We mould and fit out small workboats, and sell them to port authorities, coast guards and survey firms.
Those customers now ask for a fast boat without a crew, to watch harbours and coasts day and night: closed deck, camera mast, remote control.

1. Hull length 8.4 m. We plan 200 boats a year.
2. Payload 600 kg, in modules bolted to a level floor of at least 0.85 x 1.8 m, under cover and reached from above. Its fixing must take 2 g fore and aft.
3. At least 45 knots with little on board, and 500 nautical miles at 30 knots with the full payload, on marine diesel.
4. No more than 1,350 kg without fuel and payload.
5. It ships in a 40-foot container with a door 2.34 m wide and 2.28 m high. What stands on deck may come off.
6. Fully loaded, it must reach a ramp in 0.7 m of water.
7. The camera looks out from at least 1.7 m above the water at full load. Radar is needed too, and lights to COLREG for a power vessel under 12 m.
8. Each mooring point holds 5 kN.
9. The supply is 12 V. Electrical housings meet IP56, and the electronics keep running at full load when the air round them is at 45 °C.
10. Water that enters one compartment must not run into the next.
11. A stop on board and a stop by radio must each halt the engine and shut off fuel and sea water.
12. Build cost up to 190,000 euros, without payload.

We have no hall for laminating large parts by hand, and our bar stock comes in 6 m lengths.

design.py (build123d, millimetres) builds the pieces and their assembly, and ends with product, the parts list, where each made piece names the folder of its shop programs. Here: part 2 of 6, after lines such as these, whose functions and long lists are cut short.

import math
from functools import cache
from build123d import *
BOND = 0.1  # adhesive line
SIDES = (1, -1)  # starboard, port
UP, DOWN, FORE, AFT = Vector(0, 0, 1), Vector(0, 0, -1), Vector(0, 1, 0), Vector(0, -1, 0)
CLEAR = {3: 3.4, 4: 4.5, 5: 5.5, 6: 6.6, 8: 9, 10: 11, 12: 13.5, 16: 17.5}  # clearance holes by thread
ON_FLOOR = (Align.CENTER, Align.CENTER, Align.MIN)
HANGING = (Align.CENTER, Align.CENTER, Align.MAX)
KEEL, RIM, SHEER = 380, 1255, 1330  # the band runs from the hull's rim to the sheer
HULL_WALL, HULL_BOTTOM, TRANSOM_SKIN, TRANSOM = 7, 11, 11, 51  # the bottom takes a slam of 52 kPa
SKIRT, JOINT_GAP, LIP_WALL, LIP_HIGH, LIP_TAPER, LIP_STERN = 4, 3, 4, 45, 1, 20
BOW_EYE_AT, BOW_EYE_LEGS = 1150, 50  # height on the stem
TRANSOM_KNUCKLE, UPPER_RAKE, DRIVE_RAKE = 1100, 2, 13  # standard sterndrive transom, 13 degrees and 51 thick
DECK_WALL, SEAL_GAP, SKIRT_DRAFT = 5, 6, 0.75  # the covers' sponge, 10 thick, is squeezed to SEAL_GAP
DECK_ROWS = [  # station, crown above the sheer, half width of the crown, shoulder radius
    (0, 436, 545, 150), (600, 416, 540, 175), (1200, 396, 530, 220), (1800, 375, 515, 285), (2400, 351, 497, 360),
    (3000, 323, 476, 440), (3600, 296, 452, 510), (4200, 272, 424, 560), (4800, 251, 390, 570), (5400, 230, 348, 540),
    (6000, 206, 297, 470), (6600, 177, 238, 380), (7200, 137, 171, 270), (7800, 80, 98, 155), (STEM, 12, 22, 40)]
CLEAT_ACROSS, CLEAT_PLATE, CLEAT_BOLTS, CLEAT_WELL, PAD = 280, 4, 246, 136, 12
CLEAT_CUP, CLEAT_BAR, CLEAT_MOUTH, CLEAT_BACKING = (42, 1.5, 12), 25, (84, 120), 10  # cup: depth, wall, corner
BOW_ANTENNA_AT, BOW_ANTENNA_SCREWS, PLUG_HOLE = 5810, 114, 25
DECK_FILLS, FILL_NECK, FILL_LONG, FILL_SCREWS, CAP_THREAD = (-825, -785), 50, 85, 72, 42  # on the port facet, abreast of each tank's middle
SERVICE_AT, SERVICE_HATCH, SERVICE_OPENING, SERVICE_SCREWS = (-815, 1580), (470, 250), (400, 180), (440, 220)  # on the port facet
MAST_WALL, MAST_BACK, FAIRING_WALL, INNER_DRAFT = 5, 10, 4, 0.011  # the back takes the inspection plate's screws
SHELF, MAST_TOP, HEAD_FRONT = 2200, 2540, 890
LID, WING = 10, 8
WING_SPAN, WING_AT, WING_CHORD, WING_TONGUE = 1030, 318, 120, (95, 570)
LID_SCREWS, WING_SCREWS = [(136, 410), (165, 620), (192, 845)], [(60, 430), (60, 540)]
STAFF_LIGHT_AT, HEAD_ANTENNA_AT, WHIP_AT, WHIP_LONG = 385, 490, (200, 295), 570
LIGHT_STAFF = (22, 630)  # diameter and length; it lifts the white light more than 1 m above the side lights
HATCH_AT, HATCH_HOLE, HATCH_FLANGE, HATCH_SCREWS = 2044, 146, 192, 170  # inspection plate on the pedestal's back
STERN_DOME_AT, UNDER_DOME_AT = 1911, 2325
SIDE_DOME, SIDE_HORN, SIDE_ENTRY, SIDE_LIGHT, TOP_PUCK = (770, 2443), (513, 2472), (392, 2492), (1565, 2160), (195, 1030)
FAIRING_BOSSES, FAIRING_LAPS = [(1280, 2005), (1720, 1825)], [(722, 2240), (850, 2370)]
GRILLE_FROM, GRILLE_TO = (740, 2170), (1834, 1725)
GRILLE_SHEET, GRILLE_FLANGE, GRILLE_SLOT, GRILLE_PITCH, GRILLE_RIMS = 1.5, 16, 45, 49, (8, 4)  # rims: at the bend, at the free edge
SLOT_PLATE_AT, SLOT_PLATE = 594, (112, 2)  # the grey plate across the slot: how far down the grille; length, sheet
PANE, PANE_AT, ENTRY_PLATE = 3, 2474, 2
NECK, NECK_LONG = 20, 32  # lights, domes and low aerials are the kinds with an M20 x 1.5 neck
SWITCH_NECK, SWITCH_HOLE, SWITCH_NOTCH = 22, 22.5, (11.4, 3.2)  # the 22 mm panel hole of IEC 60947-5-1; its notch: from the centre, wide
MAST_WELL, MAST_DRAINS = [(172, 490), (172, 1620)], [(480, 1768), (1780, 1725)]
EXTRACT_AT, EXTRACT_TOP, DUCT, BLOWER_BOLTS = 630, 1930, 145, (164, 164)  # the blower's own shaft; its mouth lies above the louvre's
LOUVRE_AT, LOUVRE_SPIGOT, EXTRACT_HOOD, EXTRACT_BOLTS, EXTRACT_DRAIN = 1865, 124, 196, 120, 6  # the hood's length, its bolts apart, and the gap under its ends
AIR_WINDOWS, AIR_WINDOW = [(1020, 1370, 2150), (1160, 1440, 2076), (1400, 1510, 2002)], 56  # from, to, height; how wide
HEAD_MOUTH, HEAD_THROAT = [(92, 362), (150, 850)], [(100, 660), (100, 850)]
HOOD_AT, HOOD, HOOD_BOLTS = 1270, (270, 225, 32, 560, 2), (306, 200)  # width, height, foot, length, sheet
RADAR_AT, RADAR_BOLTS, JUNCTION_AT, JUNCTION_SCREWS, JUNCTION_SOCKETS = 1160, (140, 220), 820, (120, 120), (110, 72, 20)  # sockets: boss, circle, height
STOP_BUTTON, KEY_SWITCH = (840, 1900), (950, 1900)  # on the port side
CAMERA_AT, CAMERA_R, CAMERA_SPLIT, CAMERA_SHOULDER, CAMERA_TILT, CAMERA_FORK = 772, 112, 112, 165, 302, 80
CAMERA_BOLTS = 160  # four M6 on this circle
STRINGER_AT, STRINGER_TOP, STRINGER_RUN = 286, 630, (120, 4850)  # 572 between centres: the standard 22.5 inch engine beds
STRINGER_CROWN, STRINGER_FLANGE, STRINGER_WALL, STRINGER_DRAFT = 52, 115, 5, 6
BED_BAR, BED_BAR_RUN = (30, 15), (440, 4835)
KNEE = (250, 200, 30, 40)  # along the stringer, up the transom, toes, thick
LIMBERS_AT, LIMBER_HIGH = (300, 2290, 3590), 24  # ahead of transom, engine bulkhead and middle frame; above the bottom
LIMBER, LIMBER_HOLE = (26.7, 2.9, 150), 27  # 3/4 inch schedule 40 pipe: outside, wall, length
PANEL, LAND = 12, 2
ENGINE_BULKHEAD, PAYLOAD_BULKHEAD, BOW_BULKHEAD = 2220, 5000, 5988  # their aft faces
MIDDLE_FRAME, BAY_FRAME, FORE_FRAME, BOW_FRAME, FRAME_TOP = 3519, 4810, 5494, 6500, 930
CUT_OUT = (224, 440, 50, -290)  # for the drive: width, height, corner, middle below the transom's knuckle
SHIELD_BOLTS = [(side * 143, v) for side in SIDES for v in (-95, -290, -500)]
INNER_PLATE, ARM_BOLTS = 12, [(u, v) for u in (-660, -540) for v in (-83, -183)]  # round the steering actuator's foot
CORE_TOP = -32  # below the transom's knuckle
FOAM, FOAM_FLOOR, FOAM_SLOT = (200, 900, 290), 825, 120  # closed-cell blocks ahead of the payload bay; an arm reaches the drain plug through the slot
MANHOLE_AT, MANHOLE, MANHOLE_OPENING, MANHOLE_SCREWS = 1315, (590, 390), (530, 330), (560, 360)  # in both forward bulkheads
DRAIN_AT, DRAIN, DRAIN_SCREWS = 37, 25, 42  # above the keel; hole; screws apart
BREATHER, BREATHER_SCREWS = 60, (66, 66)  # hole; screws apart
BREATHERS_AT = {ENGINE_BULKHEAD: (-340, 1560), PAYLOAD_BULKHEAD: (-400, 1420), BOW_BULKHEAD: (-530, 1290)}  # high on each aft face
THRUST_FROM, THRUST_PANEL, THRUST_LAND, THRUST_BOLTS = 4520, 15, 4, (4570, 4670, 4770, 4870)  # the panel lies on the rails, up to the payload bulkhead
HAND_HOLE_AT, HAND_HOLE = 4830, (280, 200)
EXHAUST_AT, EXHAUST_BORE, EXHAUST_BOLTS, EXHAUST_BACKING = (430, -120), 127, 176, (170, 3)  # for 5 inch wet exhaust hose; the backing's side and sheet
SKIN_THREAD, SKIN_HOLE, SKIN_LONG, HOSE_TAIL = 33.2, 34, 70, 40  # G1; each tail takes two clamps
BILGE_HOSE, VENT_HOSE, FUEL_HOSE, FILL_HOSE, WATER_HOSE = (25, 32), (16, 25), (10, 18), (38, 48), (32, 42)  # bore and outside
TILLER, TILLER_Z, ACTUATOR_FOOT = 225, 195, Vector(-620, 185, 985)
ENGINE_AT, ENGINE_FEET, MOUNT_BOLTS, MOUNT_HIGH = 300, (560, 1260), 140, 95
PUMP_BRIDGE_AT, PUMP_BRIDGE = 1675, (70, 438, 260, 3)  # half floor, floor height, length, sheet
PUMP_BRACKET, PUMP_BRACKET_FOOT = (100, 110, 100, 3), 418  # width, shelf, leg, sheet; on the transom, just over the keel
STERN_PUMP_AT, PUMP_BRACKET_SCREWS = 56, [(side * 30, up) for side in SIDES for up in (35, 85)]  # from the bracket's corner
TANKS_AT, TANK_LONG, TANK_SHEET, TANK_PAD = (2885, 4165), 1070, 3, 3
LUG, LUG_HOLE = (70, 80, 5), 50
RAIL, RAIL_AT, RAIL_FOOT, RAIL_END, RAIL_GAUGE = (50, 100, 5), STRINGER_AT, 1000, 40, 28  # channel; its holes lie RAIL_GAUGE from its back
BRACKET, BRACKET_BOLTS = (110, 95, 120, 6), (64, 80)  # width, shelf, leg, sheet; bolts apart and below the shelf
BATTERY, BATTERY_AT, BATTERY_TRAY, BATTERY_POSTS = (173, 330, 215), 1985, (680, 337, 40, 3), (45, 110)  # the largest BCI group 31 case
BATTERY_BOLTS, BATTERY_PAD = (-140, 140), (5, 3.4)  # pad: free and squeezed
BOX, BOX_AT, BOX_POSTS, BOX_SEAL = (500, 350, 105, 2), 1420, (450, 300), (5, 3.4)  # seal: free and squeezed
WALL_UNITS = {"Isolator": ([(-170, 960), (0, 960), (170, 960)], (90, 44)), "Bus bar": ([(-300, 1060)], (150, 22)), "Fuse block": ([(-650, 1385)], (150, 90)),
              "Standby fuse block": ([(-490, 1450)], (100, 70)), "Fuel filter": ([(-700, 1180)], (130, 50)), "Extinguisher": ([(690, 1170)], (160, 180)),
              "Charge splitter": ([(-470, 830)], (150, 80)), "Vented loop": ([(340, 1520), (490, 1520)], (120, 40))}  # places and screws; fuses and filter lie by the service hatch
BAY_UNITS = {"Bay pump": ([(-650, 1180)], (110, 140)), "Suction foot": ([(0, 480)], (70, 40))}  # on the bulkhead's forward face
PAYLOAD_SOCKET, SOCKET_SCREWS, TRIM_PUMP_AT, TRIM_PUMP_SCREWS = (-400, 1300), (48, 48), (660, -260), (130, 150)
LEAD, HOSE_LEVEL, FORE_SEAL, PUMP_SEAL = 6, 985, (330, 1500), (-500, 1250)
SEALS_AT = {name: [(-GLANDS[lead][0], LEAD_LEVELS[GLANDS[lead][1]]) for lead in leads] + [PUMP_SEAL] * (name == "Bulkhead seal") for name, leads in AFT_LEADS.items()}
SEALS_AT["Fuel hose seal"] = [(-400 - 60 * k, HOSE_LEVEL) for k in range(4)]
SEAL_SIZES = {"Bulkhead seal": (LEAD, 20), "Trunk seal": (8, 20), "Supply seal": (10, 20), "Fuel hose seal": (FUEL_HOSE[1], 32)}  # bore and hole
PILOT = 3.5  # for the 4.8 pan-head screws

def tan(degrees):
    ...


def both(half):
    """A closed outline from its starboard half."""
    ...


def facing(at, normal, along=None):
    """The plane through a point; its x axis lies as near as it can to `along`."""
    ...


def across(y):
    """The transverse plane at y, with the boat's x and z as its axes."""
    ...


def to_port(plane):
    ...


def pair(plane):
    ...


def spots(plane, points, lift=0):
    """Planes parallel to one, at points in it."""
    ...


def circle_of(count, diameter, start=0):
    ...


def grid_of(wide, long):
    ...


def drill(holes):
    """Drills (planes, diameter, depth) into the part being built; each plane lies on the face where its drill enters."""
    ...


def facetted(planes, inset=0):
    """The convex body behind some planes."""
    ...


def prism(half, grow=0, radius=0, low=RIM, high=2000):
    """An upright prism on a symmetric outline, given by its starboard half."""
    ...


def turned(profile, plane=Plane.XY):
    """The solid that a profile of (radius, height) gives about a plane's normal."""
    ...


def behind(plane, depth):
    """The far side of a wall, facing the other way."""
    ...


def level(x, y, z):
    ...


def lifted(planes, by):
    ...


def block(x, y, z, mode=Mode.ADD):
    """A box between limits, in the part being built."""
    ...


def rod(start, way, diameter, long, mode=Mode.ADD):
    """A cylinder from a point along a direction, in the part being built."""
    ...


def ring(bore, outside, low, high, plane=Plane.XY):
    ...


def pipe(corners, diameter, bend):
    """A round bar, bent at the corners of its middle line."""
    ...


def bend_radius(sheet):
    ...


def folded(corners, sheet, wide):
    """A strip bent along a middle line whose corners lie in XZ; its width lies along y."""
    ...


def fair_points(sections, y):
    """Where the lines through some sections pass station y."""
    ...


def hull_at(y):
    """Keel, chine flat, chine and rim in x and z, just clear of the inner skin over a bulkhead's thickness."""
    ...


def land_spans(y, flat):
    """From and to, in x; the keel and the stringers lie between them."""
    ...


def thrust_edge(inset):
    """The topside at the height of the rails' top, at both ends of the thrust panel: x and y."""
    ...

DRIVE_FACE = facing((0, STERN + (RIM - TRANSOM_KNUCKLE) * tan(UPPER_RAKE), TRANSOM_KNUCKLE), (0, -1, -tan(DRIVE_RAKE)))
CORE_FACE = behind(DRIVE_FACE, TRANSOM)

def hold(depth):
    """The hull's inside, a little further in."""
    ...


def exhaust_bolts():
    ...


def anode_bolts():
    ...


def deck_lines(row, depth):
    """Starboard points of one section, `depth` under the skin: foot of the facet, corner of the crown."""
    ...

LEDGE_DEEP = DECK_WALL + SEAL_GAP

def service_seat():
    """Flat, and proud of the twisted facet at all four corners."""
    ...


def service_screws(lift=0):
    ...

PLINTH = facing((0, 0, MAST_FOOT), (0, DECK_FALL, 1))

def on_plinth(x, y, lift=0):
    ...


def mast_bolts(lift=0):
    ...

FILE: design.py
def make_cleat_plate():
    with BuildPart() as plate:
        with BuildSketch() as outline:
            RegularPolygon(CLEAT_ACROSS / 2, 8, major_radius=False, rotation=22.5)
            fillet(outline.vertices(), 12)
            RectangleRounded(*CLEAT_MOUTH, 30, mode=Mode.SUBTRACT)
            with Locations(*circle_of(8, CLEAT_BOLTS, 22.5)):
                Circle(CLEAR[8] / 2, mode=Mode.SUBTRACT)
        extrude(amount=CLEAT_PLATE)
    return plate.part


def make_cleat_cup():
    """Closes the deck under the cleat's mouth; the floor lies on z = 0."""
    deep, wall, corner = CLEAT_CUP
    with BuildPart() as cup:
        Cylinder(CLEAT_WELL / 2, deep, align=ON_FLOOR)
        fillet(cup.edges().sort_by(Axis.Z)[0], corner + wall)
        offset(amount=-wall, openings=cup.faces().sort_by(Axis.Z)[-1])
    return cup.part


def make_cleat_bar():
    with BuildPart() as bar:
        Cylinder(CLEAT_BAR / 2, CLEAT_MOUTH[1] - 0.2)
    return bar.part


def make_cleat_backing():
    with BuildPart() as backing:
        with BuildSketch():
            Circle(CLEAT_ACROSS / 2)
            Circle(CLEAT_BOLTS / 2 - 22, mode=Mode.SUBTRACT)
        extrude(amount=CLEAT_BACKING)
        drill(cleat_backing_holes())
    return backing.part


def cleat_backing_holes():
    return [(spots(Plane.XY, circle_of(8, CLEAT_BOLTS, 22.5), CLEAT_BACKING), 8, CLEAT_BACKING + 1, "tap")]


# ================================================================ mast
# Facets of the starboard half, each through a corner and facing out.
CENTRE = facing((0, 0, 0), (-1, 0, 0))
PEDESTAL_BACK = facing((0, 294, 1758), (0, -1, 0.68))
PEDESTAL_BEVEL = facing((60, 294, 1758), (0.53, -0.72, 0.42))
PEDESTAL_SIDE = facing((258, 440, 1758), (1, 0.01, 0.19))
PEDESTAL_FRONT = facing((0, 1900, 1705), (0.05, 1, 1))
PEDESTAL_TOP = level(0, RADAR_AT, SHELF)
PEDESTAL_FOOT = behind(PLINTH, 0)
HEAD_BACK = facing((0, 325, 2410), (0, -1, 0.1))
HEAD_UNDER = facing((0, 336, 2401), (0.08, -0.66, -1))
HEAD_FLOOR = facing((0, 0, SHELF - 12), (0.07, 0, -1))
HEAD_SIDE = facing((251, 649, 2215), (1, -0.127, 0.137))
HEAD_NOSE = facing((0, HEAD_FRONT, MAST_TOP), (0.02, 1, 0.02))
HEAD_TOP = level(0, 0, MAST_TOP)
FAIRING_SIDE = facing((255, 649, 2215), (1, -0.02, 0.035))
FAIRING_FRONT = facing((298, 2045, 1708), (0.12, 1, 0.83))
FAIRING_TOP = facing((0, 880, 2536), (0, 0.047, 1))
FAIRING_SEAM = facing((0, 880, 2459), (0, -1, 0.95))
FAIRING_BROW = facing((0, HEAD_FRONT + 3, MAST_TOP), (0, -1, 0.02))
FAIRING_SLOT = facing((0, 649, 2217), (0, -0.41, -1))
FAIRING_INSIDE = FAIRING_SIDE.offset(-FAIRING_WALL)
PEDESTAL = [PEDESTAL_BACK, PEDESTAL_BEVEL, PEDESTAL_SIDE, PEDESTAL_FRONT, PEDESTAL_TOP, PEDESTAL_FOOT]
HEAD = [HEAD_BACK, HEAD_UNDER, HEAD_FLOOR, HEAD_SIDE, FAIRING_INSIDE, HEAD_TOP, HEAD_NOSE]
FAIRING = [*pair(FAIRING_SIDE), *pair(FAIRING_FRONT), FAIRING_TOP]
LID_TOP, WING_TOP = MAST_TOP + LID, MAST_TOP + LID + WING


def on_side(face, y, z):
    """The spot of a side facet at y and z."""
    n, p = face.z_dir, face.origin
    return facing((p.X - (n.Y * (y - p.Y) + n.Z * (z - p.Z)) / n.X, y, z), n)


def on_back(face, z):
    """The spot of an aft facet on the centre line, square to the boat."""
    n, p = face.z_dir, face.origin
    return facing((0, p.Y - n.Z * (z - p.Z) / n.Y, z), (0, n.Y, n.Z))


def drafted(face):
    """Inside, a wall that lies square to the seam thickens outboard, to free the core."""
    return facing(face.origin, face.z_dir + Vector(INNER_DRAFT, 0, 0)) if abs(face.z_dir.X) < INNER_DRAFT else face


def wall_at(x):
    return MAST_WALL + abs(x) * INNER_DRAFT


HATCH_SEAT, STERN_DOME_SEAT = on_back(PEDESTAL_BACK, HATCH_AT), on_back(PEDESTAL_BACK, STERN_DOME_AT)
UNDER_DOME_SEAT = on_back(HEAD_UNDER, UNDER_DOME_AT).offset(1)
SEAM_BORES = [(HATCH_SEAT, HATCH_HOLE), *((seat, NECK + 0.5) for seat in (STERN_DOME_SEAT, UNDER_DOME_SEAT, PEDESTAL_TOP))]  # half in either moulding
STOP_SEAT, KEY_SEAT = (to_port(on_side(PEDESTAL_SIDE, *at)) for at in (STOP_BUTTON, KEY_SWITCH))
FAIRING_SCREWS = [on_side(FAIRING_SIDE, y, z) for y, z in FAIRING_BOSSES + FAIRING_LAPS]
HEAD_FITTINGS = [on_side(HEAD_SIDE, *at) for at in (SIDE_DOME, SIDE_HORN, SIDE_ENTRY)]
LOUVRE_SEAT = to_port(on_side(PEDESTAL_SIDE, EXTRACT_AT, LOUVRE_AT))


def fairing_boss(y, z, wall=0):
    with BuildPart() as boss:
        with Locations(facing((160, y, z), (1, 0, 0))):
            Cone(32 - wall, 24 - wall, 150, align=ON_FLOOR)
        split(bisect_by=FAIRING_INSIDE.offset(-wall), keep=Keep.BOTTOM)
    return boss.part


@cache
def mast_outside(side):
    """Either half, as if to starboard; the port half has a window for the louvre."""
    with BuildPart() as body:
        for planes in (PEDESTAL, HEAD):
            add(facetted([*planes, CENTRE]))
        add([fairing_boss(y, z) for y, z in FAIRING_BOSSES])
        add(turned([(0, 0), (48, 0), (62, -6), (0, -6)], UNDER_DOME_SEAT))
        drill([([seat], bore, MAST_BACK + 4) for seat, bore in SEAM_BORES])
        split(bisect_by=CENTRE, keep=Keep.BOTTOM)
        with BuildSketch(Plane.YZ.offset(140)):
            for aft, fore, z in AIR_WINDOWS:
                with Locations(((aft + fore) / 2, z)):
                    SlotCenterToCenter(fore - aft, AIR_WINDOW)
            if side < 0:
                with Locations((LOUVRE_SEAT.origin.Y, LOUVRE_SEAT.origin.Z)):
                    Circle(DUCT / 2 + 1.5)
        extrude(amount=110, mode=Mode.SUBTRACT)
    return body.part


@cache
def mast_room():
    past = CENTRE.offset(2 * MAST_WALL)
    with BuildPart() as room:
        for planes in ([PEDESTAL_BACK.offset(MAST_WALL - MAST_BACK), *PEDESTAL[1:]], HEAD):
            add(facetted([*map(drafted, planes), past], MAST_WALL))
        add([fairing_boss(y, z, MAST_WALL) for y, z in FAIRING_BOSSES])
        add(prism(HEAD_MOUTH, 0, 20, MAST_TOP - 10, MAST_TOP + 2))
        add(prism(HEAD_THROAT, 0, 20, SHELF - 20, SHELF + 30))
        add(prism(MAST_WELL, 0, 40) & facetted([PLINTH.offset(10), PEDESTAL_FOOT.offset(2)]))
    return room.part


def lid_screws(z):
    return [level(side * x, y, z) for x, y in LID_SCREWS for side in SIDES]


def hatch_screws(seat, lift=0):
    """Of a 6 inch deck plate or louvre."""
    return spots(seat, circle_of(6, HATCH_SCREWS), lift)


def mast_holes(side):
    """The holes of one half; the port half also takes stop button, key switch and louvre."""
    mine = lambda planes: [p for p in planes if p.origin.X * side > 0]
    paired = lambda planes: mine([p for plane in planes for p in pair(plane)])
    switches = [STOP_SEAT, KEY_SEAT]
    to_port_only = [([spots(seat, [(0, SWITCH_NOTCH[0])])[0] for seat in switches], SWITCH_NOTCH[1], 9), (switches, SWITCH_HOLE, 9), (hatch_screws(LOUVRE_SEAT), PILOT + 0.3, 9)]
    return [*(to_port_only if side < 0 else []), (paired(HEAD_FITTINGS), NECK + 0.5, 9), (paired(lifted(FAIRING_SCREWS, -FAIRING_WALL)) + mine(lid_screws(MAST_TOP)), CLEAR[6], 10),
            (mine([behind(p, 0) for p in mast_bolts()] + spots(PEDESTAL_TOP, grid_of(*RADAR_BOLTS))), CLEAR[8], 10),
            (mine(hatch_screws(HATCH_SEAT)), PILOT + 0.3, MAST_BACK + 4), (paired([on_side(PEDESTAL_SIDE, *at) for at in MAST_DRAINS]), 10, 8)]


def make_mast_starboard():
    with BuildPart() as half:
        add(mast_outside(1))
        add(mast_room(), mode=Mode.SUBTRACT)
        drill(mast_holes(1))
    return half.part


def make_mast_port():
    with BuildPart() as half:
        add(mast_outside(-1))
        add(mast_room(), mode=Mode.SUBTRACT)
        mirror(about=Plane.YZ, mode=Mode.REPLACE)
        drill(mast_holes(-1))
    return half.part


@cache
def fairing_outside():
    with BuildPart() as body:
        add(facetted([*FAIRING, FAIRING_SLOT, PEDESTAL_FOOT.offset(-1)]))
        fillet([e for e in body.edges() if min(v.Z for v in e.vertices()) > 2400 and e.center().Y > 800 or abs(e.center().Z - 2100) < 60 and e.center().Y > 1500], 6)
        add(facetted([behind(FAIRING_SEAM, 0), behind(FAIRING_BROW, 0)]), mode=Mode.SUBTRACT)
    return body.part


def fairing_room():
    return facetted(FAIRING, FAIRING_WALL)


def side_light_seats():
    return pair(on_side(FAIRING_SIDE, *SIDE_LIGHT))


def on_fairing_top(x, y):
    return facing((x, y, FAIRING_TOP.origin.Z - (y - FAIRING_TOP.origin.Y) * FAIRING_TOP.z_dir.Y / FAIRING_TOP.z_dir.Z), FAIRING_TOP.z_dir)


def fairing_fittings():
    """Side lights and top pucks."""
    return [*side_light_seats(), *pair(on_fairing_top(*TOP_PUCK))]


def fairing_screws():
    return [p for plane in FAIRING_SCREWS for p in pair(plane)]


def fairing_holes():
    return [(fairing_screws(), CLEAR[6], 7), (fairing_fittings(), NECK + 0.5, 7)]


def make_fairing():
    with BuildPart() as fairing:
        add(fairing_outside())
        add(fairing_room(), mode=Mode.SUBTRACT)
        drill(fairing_holes())
    return fairing.part


def grille_place():
    """Starboard: x runs down the slot, y out from the pedestal's side."""
    top, foot = (on_side(PEDESTAL_SIDE, *at).origin for at in (GRILLE_FROM, GRILLE_TO))
    along = (foot - top).normalized()
    return Plane(top + PEDESTAL_SIDE.z_dir * BOND, along, along.cross(PEDESTAL_SIDE.z_dir))


def grille_web():
    """Length of the grille, and its width at both ends."""
    place, long = grille_place(), round(math.dist(GRILLE_FROM, GRILLE_TO)) - 30
    gap = lambda s: (FAIRING_INSIDE.origin - place.from_local_coords((s, 0, 0))).dot(FAIRING_INSIDE.z_dir) / place.y_dir.dot(FAIRING_INSIDE.z_dir)
    return long, math.floor(gap(0) - 1), math.floor(gap(long) - 1)


def grille_slots():
    """Middle and length of each air slot, across the web; they run from the slot plate toward both ends."""
    long, aft, fore = grille_web()
    inner, outer = GRILLE_RIMS
    stations = [SLOT_PLATE_AT + way * (SLOT_PLATE[0] / 2 + GRILLE_SLOT / 2 + k * GRILLE_PITCH) for way in SIDES for k in range(long // GRILLE_PITCH)]
    return [(s, (width + inner - outer) / 2, width - inner - outer) for s in sorted(stations) if GRILLE_SLOT / 2 + 3 <= s <= long - GRILLE_SLOT / 2 - 3
            for width in [math.floor(aft + (fore - aft) * s / long)]]


def grille(hand):
    long, aft, fore = grille_web()
    half = GRILLE_SHEET / 2
    with BuildPart() as part:
        with Locations((long / 2, 0, 0)):
            add(folded([(half, -GRILLE_FLANGE), (half, -half), (aft, -half)], GRILLE_SHEET, long), rotation=(0, 0, 90))
        with BuildSketch():
            Polygon((0, aft), (long, fore), (long, aft), align=None)
            for s, middle, slot in grille_slots():
                with Locations((s, middle)):
                    RectangleRounded(GRILLE_SLOT, slot, 3)
        extrude(amount=GRILLE_SHEET, dir=DOWN, mode=Mode.SUBTRACT)
        if hand < 0:
            mirror(about=Plane.XZ, mode=Mode.REPLACE)
    return part.part


def make_grille_starboard():
    return grille(1)


def make_grille_port():
    return grille(-1)


def slot_plate_wide():
    long, aft, fore = grille_web()
    return round(aft + (fore - aft) * SLOT_PLATE_AT / long) - 6


def make_slot_plate():
    """Bonded under the grille."""
    with BuildPart() as plate:
        with BuildSketch():
            RectangleRounded(SLOT_PLATE[0], slot_plate_wide(), 3)
        extrude(amount=SLOT_PLATE[1] / 2, both=True)
    return plate.part


def lid_outline():
    aft = on_back(HEAD_BACK, MAST_TOP).origin.Y
    return both([(round(on_side(HEAD_SIDE, y, MAST_TOP).origin.X), round(y)) for y in (aft, HEAD_FRONT - 3)])


def wing_screws(z):
    return [level(side * x, y, z) for x, y in WING_SCREWS for side in SIDES]


def camera_bolts(z):
    return spots(level(0, CAMERA_AT, z), circle_of(4, CAMERA_BOLTS, 45))


def head_lid_holes():
    return [(wing_screws(LID), 6, LID + 1, "tap"), (lid_screws(LID) + camera_bolts(LID), CLEAR[6], LID + 1)]


def make_head_lid():
    with BuildPart() as lid:
        with BuildSketch() as outline:
            Polygon(*lid_outline(), align=None)
            fillet(outline.vertices(), 6)
            with Locations(*[(0, y) for y in (STAFF_LIGHT_AT, HEAD_ANTENNA_AT, CAMERA_AT)]):
                Circle(NECK / 2 + 0.5, mode=Mode.SUBTRACT)
        extrude(amount=LID)
        drill(head_lid_holes())
    return lid.part


def make_top_plate():
    """The thin wing: ground plane and spreader for aerials."""
    tip, (tongue, reach) = WING_SPAN / 2, WING_TONGUE
    aft, fore = WING_AT - WING_CHORD / 2, WING_AT + WING_CHORD / 2
    with BuildPart() as plate:
        with BuildSketch() as outline:
            Polygon(*both([(230, aft), (tip, WING_AT - 22), (tip, WING_AT + 22), (230, fore), (tongue, fore), (tongue, reach)]), align=None)
            fillet(outline.vertices(), 12)
            with Locations((0, STAFF_LIGHT_AT), (0, HEAD_ANTENNA_AT), WHIP_AT):
                Circle(NECK / 2 + 0.5, mode=Mode.SUBTRACT)
        extrude(amount=WING)
        drill(top_plate_holes())
    return plate.part


def top_plate_holes():
    return [(wing_screws(WING), CLEAR[6], WING + 1)]


def make_head_window():
    """The dark pane on the head's back."""
    with BuildPart() as pane:
        with BuildSketch() as outline:
            Polygon(*both([(0, -68), (174, -54), (160, 62)]), align=None)
            fillet(outline.vertices(), 6)
        extrude(amount=PANE)
    return pane.part


def make_entry_plate():
    """Doubler under the aerial's cable entry."""
    with BuildPart() as plate:
        with BuildSketch() as outline:
            Polygon((-44, -30), (0, -52), (72, 40), (-44, 40), align=None)
            fillet(outline.vertices(), 8)
            Circle(NECK / 2 + 0.5, mode=Mode.SUBTRACT)
        extrude(amount=ENTRY_PLATE)
    return plate.part


def hat(wide, high, foot, sheet):
    """Middle line of a hat section by its outside sizes, standing on z = 0."""
    leg = (wide - sheet) / 2
    half = [(wide / 2 + foot, sheet / 2), (leg, sheet / 2), (leg, high - sheet / 2)]
    return [(-x, z) for x, z in half] + half[::-1]


HOOD_LINE = hat(*HOOD[:3], HOOD[4])


def spray_hood_holes():
    return [(spots(Plane.XY, grid_of(*HOOD_BOLTS), HOOD[4]), CLEAR[6], HOOD[4] + 1)]


def make_spray_hood():
    """Over the air shaft: the air turns round its ends and drops its water. Grilles, windows, hood and shaft each pass 850 to 1000 cm2."""
    with BuildPart() as hood:
        add(folded(HOOD_LINE, HOOD[4], HOOD[3]))
        drill(spray_hood_holes())
    return hood.part


def extract_hood_holes():
    wide, _, _, _, sheet = HOOD
    axis = Axis(LOUVRE_SEAT.origin, LOUVRE_SEAT.z_dir)
    _, y, z = on_plinth(0, EXTRACT_AT).to_local_coords(Plane.YZ.offset((sheet - wide) / 2).intersect(axis))
    return [(spots(Plane.XY, grid_of(HOOD_BOLTS[0], EXTRACT_BOLTS), sheet), CLEAR[6], sheet + 1), ([facing((-wide / 2, round(y), round(z)), (-1, 0, 0))], DUCT + 5, sheet + 1)]


def make_extract_hood():
    """A water trap over the blower's shaft: what comes in at the louvre falls beside the shaft, and runs out under the ends to the mast's drains."""
    with BuildPart() as hood:
        add(folded(HOOD_LINE, HOOD[4], EXTRACT_HOOD))
        drill(extract_hood_holes())
    return hood.part


def make_extract_end():
    wide, high, _, _, sheet = HOOD
    with BuildPart() as end:
        with BuildSketch() as outline:
            Polygon(*both([(wide / 2, EXTRACT_DRAIN), (wide / 2, high)]), align=None)
            fillet(outline.vertices().group_by(Axis.Y)[-1], bend_radius(sheet) + sheet)
        extrude(amount=sheet / 2, both=True)
    return end.part


# ================================================================ bought fittings of mast and deck
def fitting(profile, neck=NECK):
    """A round fitting on a threaded neck; its seat is z = 0."""
    return turned([(0, -NECK_LONG), (neck / 2, -NECK_LONG), (neck / 2, 0), *profile])


def rounded_fitting(diameter, high, edge):
    with BuildPart() as part:
        add(fitting([(diameter / 2, 0), (diameter / 2, high), (0, high)]))
        fillet(part.edges().sort_by(Axis.Z)[-1], edge)
    return part.part


def make_dome_camera():
    return fitting([(44, 0), (44, 5), (36, 14), (0, 14)])


def make_camera_dome():
    with BuildPart() as dome:
        Sphere(29, arc_size1=0, align=ON_FLOOR)
    return dome.part


def make_horn():
    return fitting([(34, 0), (34, 12), (31, 15), (26, 15), (22, 9), (9, 9), (7, 16), (0, 16)])


def make_cable_entry():
    with BuildPart() as entry:
        add(fitting([(21, 0), (21, 16), (14, 19), (14, 26), (19, 29), (19, 44), (0, 44)]))
        Cylinder(3, 100, mode=Mode.SUBTRACT)
    return entry.part


def make_side_light():
    """Its base plate, with the screen that cuts the light off astern."""
    with BuildPart() as light:
        add(fitting([(20, 0), (20, 5), (0, 5)]))
        with BuildSketch():
            RectangleRounded(104, 66, 3)
        extrude(amount=5)
        block((-49, -45), (-33, 33), (0, 14))
    return light.part


def make_side_lens():
    with BuildPart() as lens:
        Cylinder(20, 17, align=ON_FLOOR)
        fillet(lens.edges().sort_by(Axis.Z)[-1], 12)
    return lens.part


def make_staff_light():
    """The all-round white light, in one with its staff."""
    r, long = LIGHT_STAFF[0] / 2, LIGHT_STAFF[1]
    return fitting([(30, 0), (30, 5), (r, 20), (r, long - 6), (21, long - 6), (21, long), (17, long), (17, long + 22), (21, long + 22), (21, long + 28), (0, long + 30)])


def make_head_antenna():
    return rounded_fitting(84, 26, 14)


def make_top_puck():
    return rounded_fitting(54, 16, 10)


def make_bow_antenna():
    """Screwed down from outside; its lead has the slack to be plugged in above the deck."""
    with BuildPart() as antenna:
        add(rounded_fitting(96, 40, 34))
        Cylinder(BOW_ANTENNA_SCREWS / 2 + 8, 3, align=ON_FLOOR)
        drill([(spots(Plane.XY, circle_of(3, BOW_ANTENNA_SCREWS), 3), CLEAR[6], 4)])
    return antenna.part


def make_whip_aerial():
    return fitting([(15, 0), (15, 14), (10, 18), (10, 60), (4, 105), (2.5, 110), (1.5, WHIP_LONG), (0, WHIP_LONG)])


def panel_switch(profile, edge):
    """Its lug lies in the hole's notch."""
    with BuildPart() as switch:
        add(fitting(profile, SWITCH_NECK))
        fillet(switch.edges().sort_by(Axis.Z)[-1], edge)
        rod((0, SWITCH_NOTCH[0], 0), DOWN, SWITCH_NOTCH[1] - 0.3, 4)
    return switch.part


def make_stop_button():
    return panel_switch([(17, 0), (17, 12), (12, 12), (12, 20), (20, 20), (20, 32), (0, 32)], 8)


def make_key_switch():
    with BuildPart() as switch:
        add(panel_switch([(16, 0), (16, 10), (0, 10)], 3))
        block((-4, 4), (-1, 1), (3, 10), Mode.SUBTRACT)
    return switch.part


def hose_tail(hose, root):
    """Outside of a barbed tail that hangs from z = root, from its tip up."""
    r, tip = hose[0] / 2, root - HOSE_TAIL
    return [*((r + out, tip + 8 * k + up) for k in range(3) for out, up in ((-0.5, 0), (0.5, 7.5))), (r, tip + 24), (r, root - 3)]


def through_hull(neck, hose, bore, head):
    """A threaded neck with a hose tail; `head` is the outline of what stands outside."""
    return turned([(bore / 2, -SKIN_LONG - HOSE_TAIL), *hose_tail(hose, -SKIN_LONG), (neck / 2, -SKIN_LONG), (neck / 2, 0), *head])

def make_skin_fitting():
    neck = SKIN_THREAD / 2
    return through_hull(SKIN_THREAD, BILGE_HOSE, 20, [(neck + 12, 0), (neck + 11, 4), (neck, 7), (10, 7)])


def make_vent_fitting():
    """It breathes through the ports under its cap; a float inside shuts it while a sea covers it."""
    with BuildPart() as vent:
        add(through_hull(NECK, VENT_HOSE, 12, [(22, 0), (22, 4), (17, 6), (17, 42), (23, 42), (23, 24), (26, 24), (26, 44), (18, 52), (0, 52), (0, 46), (6, 46)]))
        for way in ((1, 0, 0), (0, 1, 0)):
            rod(Vector(way) * -20 + UP * 34, way, 9, 40, Mode.SUBTRACT)
    return vent.part


def make_deck_fill():
    neck, flange, mouth = FILL_NECK / 2, FILL_SCREWS / 2 + 9, CAP_THREAD / 2
    with BuildPart() as fill:
        add(turned([(16, -FILL_LONG), *hose_tail(FILL_HOSE, HOSE_TAIL - FILL_LONG), (neck, -30), (neck, 0), (flange, 0), (flange, 3), (30, 3), (30, 1), (mouth, 1), (mouth, -18), (16, -24)]))
        drill([(spots(Plane.XY, circle_of(3, FILL_SCREWS), 3), CLEAR[6], 4)])
    return fill.part


def make_filler_cap():
    with BuildPart() as cap:
        add(turned([(0, -14), (CAP_THREAD / 2, -14), (CAP_THREAD / 2, 1), (29.5, 1), (29.5, 4), (0, 5)]))
        block((-14, 14), (-2, 2), (1, 6), Mode.SUBTRACT)  # for the key
    return cap.part


def make_lifting_eye():
    """Its ring lies folded."""
    with BuildPart() as eye:
        add(turned([*shank(10, 24), (5, 0), (26, 0), (26, 2), (0, 2)]))
        block((-8, 8), (-11, 11), (0, 10))
        with Locations((20, 0, 5.2)):
            Torus(20, 3)
    return eye.part


def make_bow_eye():
    leg = BOW_EYE_LEGS / 2
    with BuildPart() as eye:
        add(pipe([(0, -leg, -34), (0, -leg, 42), (0, leg, 42), (0, leg, -34)], 12, leg - 1))
        with BuildSketch():
            SlotOverall(BOW_EYE_LEGS + 40, 34, rotation=90)
        extrude(amount=3)
    return eye.part


def hatch_frame(outside, opening, screws):
    with BuildPart() as frame:
        for sizes, corner, low, high in ((outside, 35, 0, 3), (opening, 30, 0, 12), ([size - 16 for size in opening], 25, -16, 0)):
            with BuildSketch(Plane.XY.offset(low)):
                RectangleRounded(*sizes, corner)
            extrude(amount=high - low)
        for sizes, corner, low in (([size - 9 for size in opening], 25.5, 4), ([size - 24 for size in opening], 21, -16)):
            with BuildSketch(Plane.XY.offset(low)):
                RectangleRounded(*sizes, corner)
            extrude(amount=30, mode=Mode.SUBTRACT)
        drill([(spots(Plane.XY, screws, 3), 5.2, 4)])
    return frame.part


def hatch_lid(opening):
    with BuildPart() as lid:
        with BuildSketch(Plane.XY.offset(4)):
            RectangleRounded(*(size - 10 for size in opening), 25)
        extrude(amount=8)
        with Locations((0, opening[1] / 2 - 45, 12)), GridLocations(opening[0] - 180, 0, 2, 1):  # flush latches
            Cylinder(24, 4, align=HANGING, mode=Mode.SUBTRACT)
            Box(42, 10, 4, align=HANGING)
    return lid.part


def make_service_hatch():
    return hatch_frame(SERVICE_HATCH, SERVICE_OPENING, [tuple(service_seat().to_local_coords(p.origin))[:2] for p in service_screws()])


def make_service_lid():
    return hatch_lid(SERVICE_OPENING)


def manhole_screws():
    wide, high = MANHOLE_SCREWS
    return [(u, side * high / 2) for u in (-240, -80, 80, 240) for side in SIDES] + grid_of(wide, high / 2)


def make_bulkhead_hatch():
    return hatch_frame(MANHOLE, MANHOLE_OPENING, manhole_screws())


def make_bulkhead_lid():
    return hatch_lid(MANHOLE_OPENING)


def make_drain_plug():
    """Flange and screw plug."""
    with BuildPart() as plug:
        with BuildSketch():
            SlotOverall(DRAIN_SCREWS + 14, 32)
        extrude(amount=3)
        Cylinder(DRAIN / 2 - 0.3, PANEL, align=HANGING)
        Cylinder(13, 7, align=ON_FLOOR)
        Box(5, 22, 22, align=ON_FLOOR)
        drill([(spots(Plane.XY, circle_of(2, DRAIN_SCREWS), 3), 5.2, 4)])
    return plug.part


def make_louvre():
    """Its slats shed water outward; on its seat y points down."""
    with BuildPart() as louvre:
        with Locations((0, 0, -10)), GridLocations(0, 24, 1, 5):
            Box(DUCT, 1.5, 24, rotation=(-40, 0, 0))
        Cylinder(DUCT / 2 - 1, 100, mode=Mode.INTERSECT)
        add([ring(DUCT - 5, DUCT, -LOUVRE_SPIGOT, 0), ring(DUCT - 5, HATCH_FLANGE, 0, 3)])
        drill([(hatch_screws(Plane.XY, 3), 5.2, 4)])
    return louvre.part


def make_inspection_plate():
    with BuildPart() as plate:
        add(turned([(0, -12), (HATCH_HOLE / 2 - 1, -12), (HATCH_HOLE / 2 - 1, 0), (HATCH_FLANGE / 2, 0), (HATCH_FLANGE / 2, 4), (HATCH_FLANGE / 2 - 3, 7),
                    (76, 7), (76, 4), (74, 4), (74, 8), (0, 10)]))
        with Locations(*circle_of(2, 92, 32)), Locations((0, 0, 1)):
            Cylinder(12, 12, align=ON_FLOOR, mode=Mode.SUBTRACT)
        drill([(spots(Plane.XY, circle_of(6, HATCH_SCREWS), 7), 5.2, 8), (spots(Plane.XY, circle_of(6, HATCH_SCREWS), 7), 10, 4)])
    return plate.part


def make_radar():
    with BuildPart() as radar:
        add(turned([(0, 0), (150, 0), (180, 50), (180, 185), (0, 185)]))
        fillet(radar.edges().sort_by(Axis.Z)[-1], 70)
        drill([(spots(Plane.XY, grid_of(*RADAR_BOLTS)), 8, 22)])
    return radar.part


def make_junction_box():
    with BuildPart() as box:
        with BuildSketch():
            RectangleRounded(160, 160, 12)
        extrude(amount=70)
        Cylinder(JUNCTION_SOCKETS[0] / 2, JUNCTION_SOCKETS[2], align=HANGING)  # the trunks plug in from below
        drill([(spots(Plane.XY, grid_of(*JUNCTION_SCREWS)), 6, 18)])
    return box.part


def make_blower():
    """An axial fan that draws the hot air out through its own shaft; its flange is z = 0."""
    with BuildPart() as blower:
        with BuildSketch():
            RectangleRounded(*(size + 26 for size in BLOWER_BOLTS), 13)
        extrude(amount=3)
        Cylinder(DUCT / 2, 70, align=ON_FLOOR)
        Cylinder(DUCT / 2 - 4, 150, mode=Mode.SUBTRACT)
        Cylinder(28, 70, align=ON_FLOOR)
        with Locations((0, 0, 35)), PolarLocations(45, 5):
            Box(48, 40, 3, rotation=(35, 0, 0))
        drill([(spots(Plane.XY, grid_of(*BLOWER_BOLTS), 3), CLEAR[6], 4)])
    return blower.part


# ================================================================ pan and tilt camera: one bought unit, its inside
SIDEWAYS = facing((0, 0, 0), (1, 0, 0))
TILT_AXIS = facing((0, 0, CAMERA_TILT), (1, 0, 0))
BALL_FACE, LENSES = 92, [(0, 28, 58), (0, -32, 46)]  # lenses: x, z, diameter


def make_camera_base():
    top = CAMERA_SPLIT - 1
    with BuildPart() as base:
        add(turned([(11, 0), (CAMERA_R, 0), (CAMERA_R, top), (50, top), (50, 98), (46, 98), (46, 95), (106, 95), (106, 18), (48, 18), (48, 86), (42.5, 86),
                    (42.5, 70), (38, 70), (38, 18), (11, 18)]))
        add(ring(2 * CAMERA_R - 3, 2 * CAMERA_R + 2, 28, 30), mode=Mode.SUBTRACT)  # seam of the foot ring
        block((36, 50), (-6, 6), (20, 82), Mode.SUBTRACT)  # for the leads
        drill([(spots(Plane.XY, circle_of(4, CAMERA_BOLTS, 45)), 6, 15)])
    return base.part


def make_camera_yoke():
    with BuildPart() as yoke:
        with BuildSketch(Plane.YZ):
            with Locations((0, CAMERA_TILT)):
                Circle(CAMERA_R - 8)
            with Locations((0, CAMERA_SPLIT)):
                Rectangle(2 * CAMERA_R + 4, CAMERA_TILT - CAMERA_SPLIT, align=(Align.CENTER, Align.MIN))
        extrude(amount=CAMERA_R + 2, both=True)
        Cylinder(CAMERA_R, 1000, mode=Mode.INTERSECT)
        block((-CAMERA_FORK - 1, CAMERA_FORK + 1), (-200, 200), (CAMERA_SHOULDER, 500), Mode.SUBTRACT)
        add(turned([(0, 56), (25.5, 56), (25.5, 92), (42, 92), (42, 97.9), (39.95, 97.9), (39.95, 108.1), (43, 108.1), (43, CAMERA_SPLIT), (0, CAMERA_SPLIT)]))
        for side in SIDES:  # trunnions
            rod((side * 52, 0, CAMERA_TILT), (side, 0, 0), 29.9, 30)
            add(ring(38, 44, side * (CAMERA_R - 3.5), side * (CAMERA_R + 1), TILT_AXIS), mode=Mode.SUBTRACT)  # seam of the hub cap
        # the cables' way: spindle, shoulder, arms, trunnions
        Cylinder(11.1, 300, mode=Mode.SUBTRACT)
        block((-105, 105), (-22, 22), (120, 158), Mode.SUBTRACT)
        for side in SIDES:
            block((side * 105, side * 86), (-22, 22), (120, CAMERA_TILT + 14), Mode.SUBTRACT)
        rod((-90, 0, CAMERA_TILT), (1, 0, 0), 16, 180, Mode.SUBTRACT)
        rod((61, 0, CAMERA_TILT), UP, 8, 20, Mode.SUBTRACT)
    return yoke.part


def barrel(radius, half):
    with BuildPart() as body:
        with BuildSketch():
            with BuildLine():
                ThreePointArc((-half, radius - 16), (0, radius), (half, radius - 16))
                Polyline((half, radius - 16), (half, 0), (-half, 0), (-half, radius - 16))
            make_face()
        revolve(axis=Axis.X)
        split(bisect_by=across(BALL_FACE - (CAMERA_R - 1 - radius)), keep=Keep.TOP)
    return body.part


def make_camera_ball():
    """Built about the tilt axis."""
    with BuildPart() as ball:
        add(barrel(CAMERA_R - 1, CAMERA_FORK))
        add(barrel(CAMERA_R - 6, CAMERA_FORK - 10), mode=Mode.SUBTRACT)
        add(ring(50, 58, 54, CAMERA_FORK - 9, SIDEWAYS))
        add(ring(0, 42, -100, 100, SIDEWAYS), mode=Mode.SUBTRACT)
        for x, z, diameter in LENSES:
            rod((x, 70, z), FORE, diameter, 40, Mode.SUBTRACT)
    return ball.part


def make_camera_windows():
    with BuildPart() as pane:
        with BuildSketch(across(BALL_FACE)):
            SlotOverall(118, 66, rotation=90)
        extrude(amount=2, dir=FORE)
    return pane.part


def make_thermal_camera():
    x, z, diameter = LENSES[0]
    with BuildPart() as core:
        rod((x, BALL_FACE - 1, z), AFT, diameter, 60)
        block((-28, 28), (-30, BALL_FACE - 60), (z - 24, z + 28))
    return core.part


def make_zoom_camera():
    x, z, diameter = LENSES[1]
    with BuildPart() as module:
        rod((x, BALL_FACE - 1, z), AFT, diameter, 30)
        block((-25, 25), (-40, BALL_FACE - 30), (z - 28, z + 28))
    return module.part


def make_pan_stator():
    return ring(63, 85, 70, 83)


def make_pan_rotor():
    return ring(51, 62, 70, 83)


def make_pan_bearing():
    return ring(80, 100, 98, 108)


def make_pan_encoder():
    return ring(52, 76, 56, 63)


def make_slip_ring():
    return ring(0, 22, 4, 100)


def make_camera_driver():
    return ring(100, 200, 18, 24)


def make_tilt_stator():
    return ring(29.9, 41, 54, 68, TILT_AXIS)


def make_tilt_rotor():
    return ring(42, 50, 54, 68, SIDEWAYS)


def make_tilt_bearing():
    return ring(30, 42, -3.5, 3.5, SIDEWAYS)


# ================================================================ structure
STRINGER_ENDS = [behind(CORE_FACE, -BOND), facing((0, STRINGER_RUN[1], STRINGER_TOP), (0, 1, 0.02))]  # aft it butts on the transom core


def stringer_hat(wall):
    top, half, low = STRINGER_TOP - wall, STRINGER_CROWN - wall * 0.9, KEEL
    spread = half + (top - low) * tan(STRINGER_DRAFT)
    with BuildPart() as body:
        with BuildSketch(across(STRINGER_RUN[0] - 20)) as section:
            Polygon((STRINGER_AT - spread, low), (STRINGER_AT + spread, low), (STRINGER_AT + half, top), (STRINGER_AT - half, top), align=None)
            fillet(section.vertices().group_by(Axis.Y)[-1], 12 - wall)
        extrude(amount=STRINGER_RUN[1] - STRINGER_RUN[0] + 40, dir=FORE)
    return body.part


def under_hold(depth, half):
    with BuildPart() as body:
        block((STRINGER_AT - half, STRINGER_AT + half), (STRINGER_RUN[0] - 20, STRINGER_RUN[1] + 20), (KEEL, 720))
        add(hold(depth), mode=Mode.SUBTRACT)
    return body.part


@cache
def stringer_outside():
    with BuildPart() as body:
        add(stringer_hat(0))
        add(under_hold(BOND + STRINGER_WALL, STRINGER_FLANGE))
        for end in STRINGER_ENDS:
            split(bisect_by=end, keep=Keep.BOTTOM)
    return body.part


@cache
def stringer_room():
    """Closed at the fore end, and open toward the transom core."""
    with BuildPart() as aft:
        block((STRINGER_AT - STRINGER_FLANGE, STRINGER_AT + STRINGER_FLANGE), (STRINGER_RUN[0], 400), (KEEL, STRINGER_TOP))
        split(bisect_by=STRINGER_ENDS[0], keep=Keep.TOP)
    with BuildPart() as room:
        add(stringer_hat(STRINGER_WALL))
        split(bisect_by=STRINGER_ENDS[1].offset(-STRINGER_WALL), keep=Keep.BOTTOM)
        add([under_hold(BOND, STRINGER_FLANGE + 20), aft.part])
    return room.part


MOUNT_HOLES = [y + k * MOUNT_BOLTS / 2 for y in ENGINE_FEET for k in (-1, 1)]
BRIDGE_HOLES = [PUMP_BRIDGE_AT + k * (PUMP_BRIDGE[2] / 2 - 40) for k in (-1, 1)]
BATTERY_HOLES = [BATTERY_AT + y for y in BATTERY_BOLTS]
TANK_HOLES = [y + k * (TANK_LONG / 2 + TANK_SHEET + LUG_HOLE) for y in TANKS_AT for k in (-1, 1)]
BED_HOLES = MOUNT_HOLES + BRIDGE_HOLES + BATTERY_HOLES + [BATTERY_AT] + TANK_HOLES


def on_beds(stations, lift=0, sides=SIDES):
    return [level(side * STRINGER_AT, y, STRINGER_TOP + lift) for y in stations for side in sides]


def limber_seats(side):
    """The middle of each tube, which lies along the fall of the bottom."""
    seats = []
    for y in LIMBERS_AT:
        (_, keel), (wide, flat) = hull_at(y)[:2]
        seats.append(facing((side * STRINGER_AT, y, keel + (flat - keel) * STRINGER_AT / wide + LIMBER_HIGH), (side * wide, 0, flat - keel)))
    return seats


def stringer_holes(side):
    return [(on_beds(BED_HOLES, 0, [side]), CLEAR[12], STRINGER_WALL + 4), (lifted(limber_seats(side), LIMBER[2] / 2), LIMBER_HOLE, LIMBER[2] + 10)]


def stringer(side):
    with BuildPart() as part:
        add(stringer_outside())
        add(stringer_room(), mode=Mode.SUBTRACT)
        if side < 0:
            mirror(about=Plane.YZ, mode=Mode.REPLACE)
        drill(stringer_holes(side))
    return part.part


def make_stringer_starboard():
    return stringer(1)


def make_stringer_port():
    return stringer(-1)


def make_limber_tube():
    """Drains the bay outboard of a stringer, and keeps the stringer shut."""
    tube, wall, long = LIMBER
    return ring(tube - 2 * wall, tube, -long / 2, long / 2)


def bed_bar_holes():
    return [([level(0, y, 0) for y in BED_HOLES], 12, BED_BAR[1] + 1, "tap")]


def make_bed_bar():
    """Tapped bar, bonded up inside a stringer."""
    with BuildPart() as bar:
        block((-BED_BAR[0] / 2, BED_BAR[0] / 2), BED_BAR_RUN, (-BED_BAR[1], 0))
        drill(bed_bar_holes())
    return bar.part


def bottom_edge(y, tight=False):
    """Starboard points of a bulkhead from the keel, or of a frame from its limber hole, to the chine; the notch bears on the stringer's crown."""
    keel, flat, chine, _ = hull_at(y)
    bottom = lambda x, gap=LAND: (x, keel[1] + (flat[1] - keel[1]) * x / flat[0] + gap)
    spans = [[bottom(x) for x in span] for span in land_spans(y, flat[0])]
    if tight:
        spans[0][0] = bottom(0)
    if len(spans) > 1:
        over, crown = STRINGER_WALL + 3, STRINGER_TOP + BOND
        flank = lambda side, z: STRINGER_AT + side * (STRINGER_CROWN + 3 + (STRINGER_TOP - z) * tan(STRINGER_DRAFT))
        inner, outer = ([bottom(STRINGER_AT + side * (STRINGER_FLANGE + 5), over), bottom(flank(side, bottom(flank(side, crown))[1]), over), (flank(side, crown), crown)] for side in (-1, 1))
        spans.insert(1, inner + outer[::-1])
    return [*(point for span in spans for point in span), flat, chine]


def round_notches(outline):
    corners = [v for v in outline.vertices() if abs(v.Y - STRINGER_TOP - BOND) < 0.01]
    if corners:
        fillet(corners, 8)


def bulkhead_outline(y, under_deck):
    """A bulkhead's outline in x and z, clear of hull and deck over its whole thickness."""
    rim = hull_at(y)[3]
    foot, corner = fair_points([[Vector(x, row[0], z) for x, z in deck_lines(row, under_deck)] for row in DECK_ROWS], y + PANEL)
    shoulder = fair_points([[Vector(row[3], row[0], 0)] for row in DECK_ROWS], y)[0].X
    eaves = (rim[0] - 0.6, foot.Z + (foot.X - rim[0]) * (corner.Z - foot.Z) / (foot.X - corner.X))
    with BuildSketch() as outline:
        Polygon(*both([*bottom_edge(y, tight=True), (eaves[0], rim[1]), eaves, (corner.X, corner.Z)]), align=None)
        fillet(outline.vertices().group_by(Axis.Y)[-1], round(shoulder))
        round_notches(outline)
    return outline.sketch


def frame_outline(y, top=FRAME_TOP, posts=False):
    """A low frame that halves the span of bottom and stringers; its posts carry the payload rails."""
    *_, chine, rim = hull_at(y)
    edge = [(chine[0] + (rim[0] - 0.2 - chine[0]) * (top - chine[1]) / (rim[1] - chine[1]), top)]
    if posts:
        half = BRACKET[0] / 2
        edge += [(RAIL_AT + half + 40, top), (RAIL_AT + half, RAIL_FOOT), (RAIL_AT - half, RAIL_FOOT), (RAIL_AT - half - 40, top)]
    with BuildSketch() as outline:
        Polygon(*both([*bottom_edge(y), *edge]), align=None)
        round_notches(outline)
        if posts:
            fillet([v for v in outline.vertices() if abs(v.Y - top) < 0.01 and abs(v.X) < edge[0][0] - 1], 20)
    return outline.sketch


def bracket_bolts():
    return [(side * RAIL_AT + k * BRACKET_BOLTS[0] / 2, RAIL_FOOT - BRACKET_BOLTS[1]) for side in SIDES for k in (-1, 1)]


def box_mounts():
    return [(u, BOX_AT + v) for u, v in grid_of(*BOX_POSTS)]


def wall_screws(name):
    places, screws = (WALL_UNITS | BAY_UNITS)[name]
    return [(x + u, z + v) for x, z in places for u, v in grid_of(*screws)]


def socket_screws():
    return [(PAYLOAD_SOCKET[0] + u, PAYLOAD_SOCKET[1] + v) for u, v in grid_of(*SOCKET_SCREWS)]


def panel(outline, thick, holes):
    """A routed panel with its top at z = 0; holes are (points, diameter)."""
    with BuildPart() as part:
        with BuildSketch():
            add(outline)
            for points, diameter in holes:
                with Locations(*points):
                    Circle(diameter / 2, mode=Mode.SUBTRACT)
        extrude(amount=thick, dir=DOWN)
    return part.part


def drain_at(y):
    return 0, round(hull_at(y)[0][1] + DRAIN_AT)


def drain_screws(y):
    return [(u, drain_at(y)[1]) for u, _ in circle_of(2, DRAIN_SCREWS)]


def breather_holes(y):
    x, z = BREATHERS_AT[y]
    return [([(x, z)], BREATHER), ([(x + u, z + v) for u, v in grid_of(*BREATHER_SCREWS)], PILOT)]


def forward_bulkhead(y, holes):
    """With a hatch that a laminator gets through, a breather, and a drain at its foot."""
    with BuildSketch() as outline:
        add(bulkhead_outline(y, DECK_WALL + 0.3))
        with Locations((0, MANHOLE_AT)):
            RectangleRounded(*(size - 15 for size in MANHOLE_OPENING), 25.5, mode=Mode.SUBTRACT)
    return panel(outline.sketch, PANEL, [*holes, *breather_holes(y), ([drain_at(y)], DRAIN), ([(u, MANHOLE_AT + v) for u, v in manhole_screws()] + drain_screws(y), PILOT)])


# The three bulkheads are watertight: engine room, tank bay, foam room and forepeak flood one at a time.
# The three shut rooms breathe through them to the engine room, so that sun, spray and the bay pump put no pressure on covers and seals.
def make_engine_bulkhead():
    pilots = [p for name in WALL_UNITS | BAY_UNITS for p in wall_screws(name)] + socket_screws()
    return panel(bulkhead_outline(ENGINE_BULKHEAD, LEDGE_DEEP + DECK_WALL + 0.3), PANEL,
                 [(pilots, PILOT), (bracket_bolts(), CLEAR[10]), (box_mounts(), CLEAR[8]), ([PAYLOAD_SOCKET], 30), *breather_holes(ENGINE_BULKHEAD),
                  *((places, SEAL_SIZES[name][1]) for name, places in SEALS_AT.items())])


def make_payload_bulkhead():
    return forward_bulkhead(PAYLOAD_BULKHEAD, [(bracket_bolts(), CLEAR[10]), ([FORE_SEAL], SEAL_SIZES["Bulkhead seal"][1])])


def make_bow_bulkhead():
    return forward_bulkhead(BOW_BULKHEAD, [])


def make_thrust_panel():
    with BuildSketch() as outline:
        Polygon(*both(thrust_edge(0.3)), align=None)
        with Locations((0, HAND_HOLE_AT)):
            RectangleRounded(*HAND_HOLE, 60, mode=Mode.SUBTRACT)
    return panel(outline.sketch, THRUST_PANEL, [([(side * RAIL_AT, y) for y in THRUST_BOLTS for side in SIDES], CLEAR[10])])


def make_middle_frame():
    return panel(frame_outline(MIDDLE_FRAME, posts=True), PANEL, [(bracket_bolts(), CLEAR[10])])


def make_post_doubler():
    """Stands on a stringer behind the middle frame, and doubles the seat of a payload rail; built about the middle of its top edge."""
    with BuildSketch() as outline:
        Rectangle(BRACKET[0], RAIL_FOOT - STRINGER_TOP, align=(Align.CENTER, Align.MAX))
    return panel(outline.sketch, PANEL, [([(side * BRACKET_BOLTS[0] / 2, -BRACKET_BOLTS[1]) for side in SIDES], CLEAR[10])])


def make_bay_frame():
    return panel(frame_outline(BAY_FRAME), PANEL, [])


def make_fore_frame():
    return panel(frame_outline(FORE_FRAME, FOAM_FLOOR), PANEL, [])


def make_bow_frame():
    return panel(frame_outline(BOW_FRAME, FOAM_FLOOR), PANEL, [])


def make_buoyancy_block():
    with BuildPart() as foam:
        Box(*FOAM, align=(Align.CENTER, Align.MAX, Align.MIN))
        chamfer(foam.edges().filter_by(Axis.Y), 20)
    return foam.part


def on_transom(plane):
    """A plane's origin in the coordinates of the drive face."""
    return tuple(DRIVE_FACE.to_local_coords(plane.origin))[:2]


def on_core(points, lift=0):
    """Spots on the core's forward face, at points of the drive face."""
    return [behind(p, TRANSOM + lift) for p in spots(DRIVE_FACE, points)]


def trim_pump_screws():
    return [(TRIM_PUMP_AT[0] + u, TRIM_PUMP_AT[1] + v) for u, v in grid_of(*TRIM_PUMP_SCREWS)]


PUMP_CORNER = on_back(CORE_FACE, PUMP_BRACKET_FOOT).origin


def pump_bracket_screws(lift=0):
    return spots(facing(PUMP_CORNER, CORE_FACE.z_dir, (-1, 0, 0)), PUMP_BRACKET_SCREWS, lift)


def make_transom_core():
    """From topside to topside and down to the bottom, less the joint."""
    wide, high, corner, middle = CUT_OUT
    *bottom, chine, rim = ((x, (z - DRIVE_FACE.offset(-TRANSOM_SKIN).origin.Z) / DRIVE_FACE.y_dir.Z) for x, z in hull_at(150))
    top = CORE_TOP + JOINT_GAP
    with BuildSketch() as outline:
        Polygon(*both([*bottom, chine, (chine[0] + (rim[0] - chine[0]) * (top - chine[1]) / (rim[1] - chine[1]), top)]), align=None)
        offset(amount=-JOINT_GAP, kind=Kind.INTERSECTION)
        fillet(outline.vertices(), 20)
        with Locations((0, middle)):
            RectangleRounded(wide + 6, high + 24, corner, mode=Mode.SUBTRACT)
    return panel(outline.sketch, TRANSOM - TRANSOM_SKIN,
                 [([EXHAUST_AT], EXHAUST_BORE + 4), (SHIELD_BOLTS + ARM_BOLTS, CLEAR[12]), ([*anode_bolts(), *map(on_transom, exhaust_bolts())], CLEAR[6]),
                  ([*trim_pump_screws(), *map(on_transom, pump_bracket_screws())], PILOT)])


def make_transom_knee():
    """Stands on a stringer, and hands it the drive's thrust and moment; built about its corner."""
    long, high, toe, thick = KNEE
    back = -high * tan(DRIVE_RAKE)
    with BuildSketch() as outline:
        Polygon((0, 0), (long, 0), (long, toe), (back + toe, high), (back, high), align=None)
    return panel(outline.sketch, thick, [])


# ================================================================ steering mount
PLATE_FACE = behind(DRIVE_FACE, TRANSOM + INNER_PLATE)
BRACKET_BASE = facing(Vector(0, (PLATE_FACE.origin - ACTUATOR_FOOT).dot(PLATE_FACE.z_dir) / PLATE_FACE.z_dir.Y, 0), -PLATE_FACE.z_dir)
STEERING_BRACKET, STEERING_SCREWS = (130, 22, 30), 90  # base width, reach of the nose ahead of the pin, depth of the fork behind it


def steering_screws():
    """Their heads lie in the inner plate's aft face."""
    return spots(Plane(BRACKET_BASE.origin + ACTUATOR_FOOT, BRACKET_BASE.x_dir, BRACKET_BASE.z_dir), [(-STEERING_SCREWS / 2, 0), (STEERING_SCREWS / 2, 0)], INNER_PLATE)


def inner_plate_holes():
    return [(spots(Plane.XY, map(on_transom, steering_screws())), CLEAR[12], INNER_PLATE + 1, "countersink", 26.9)]
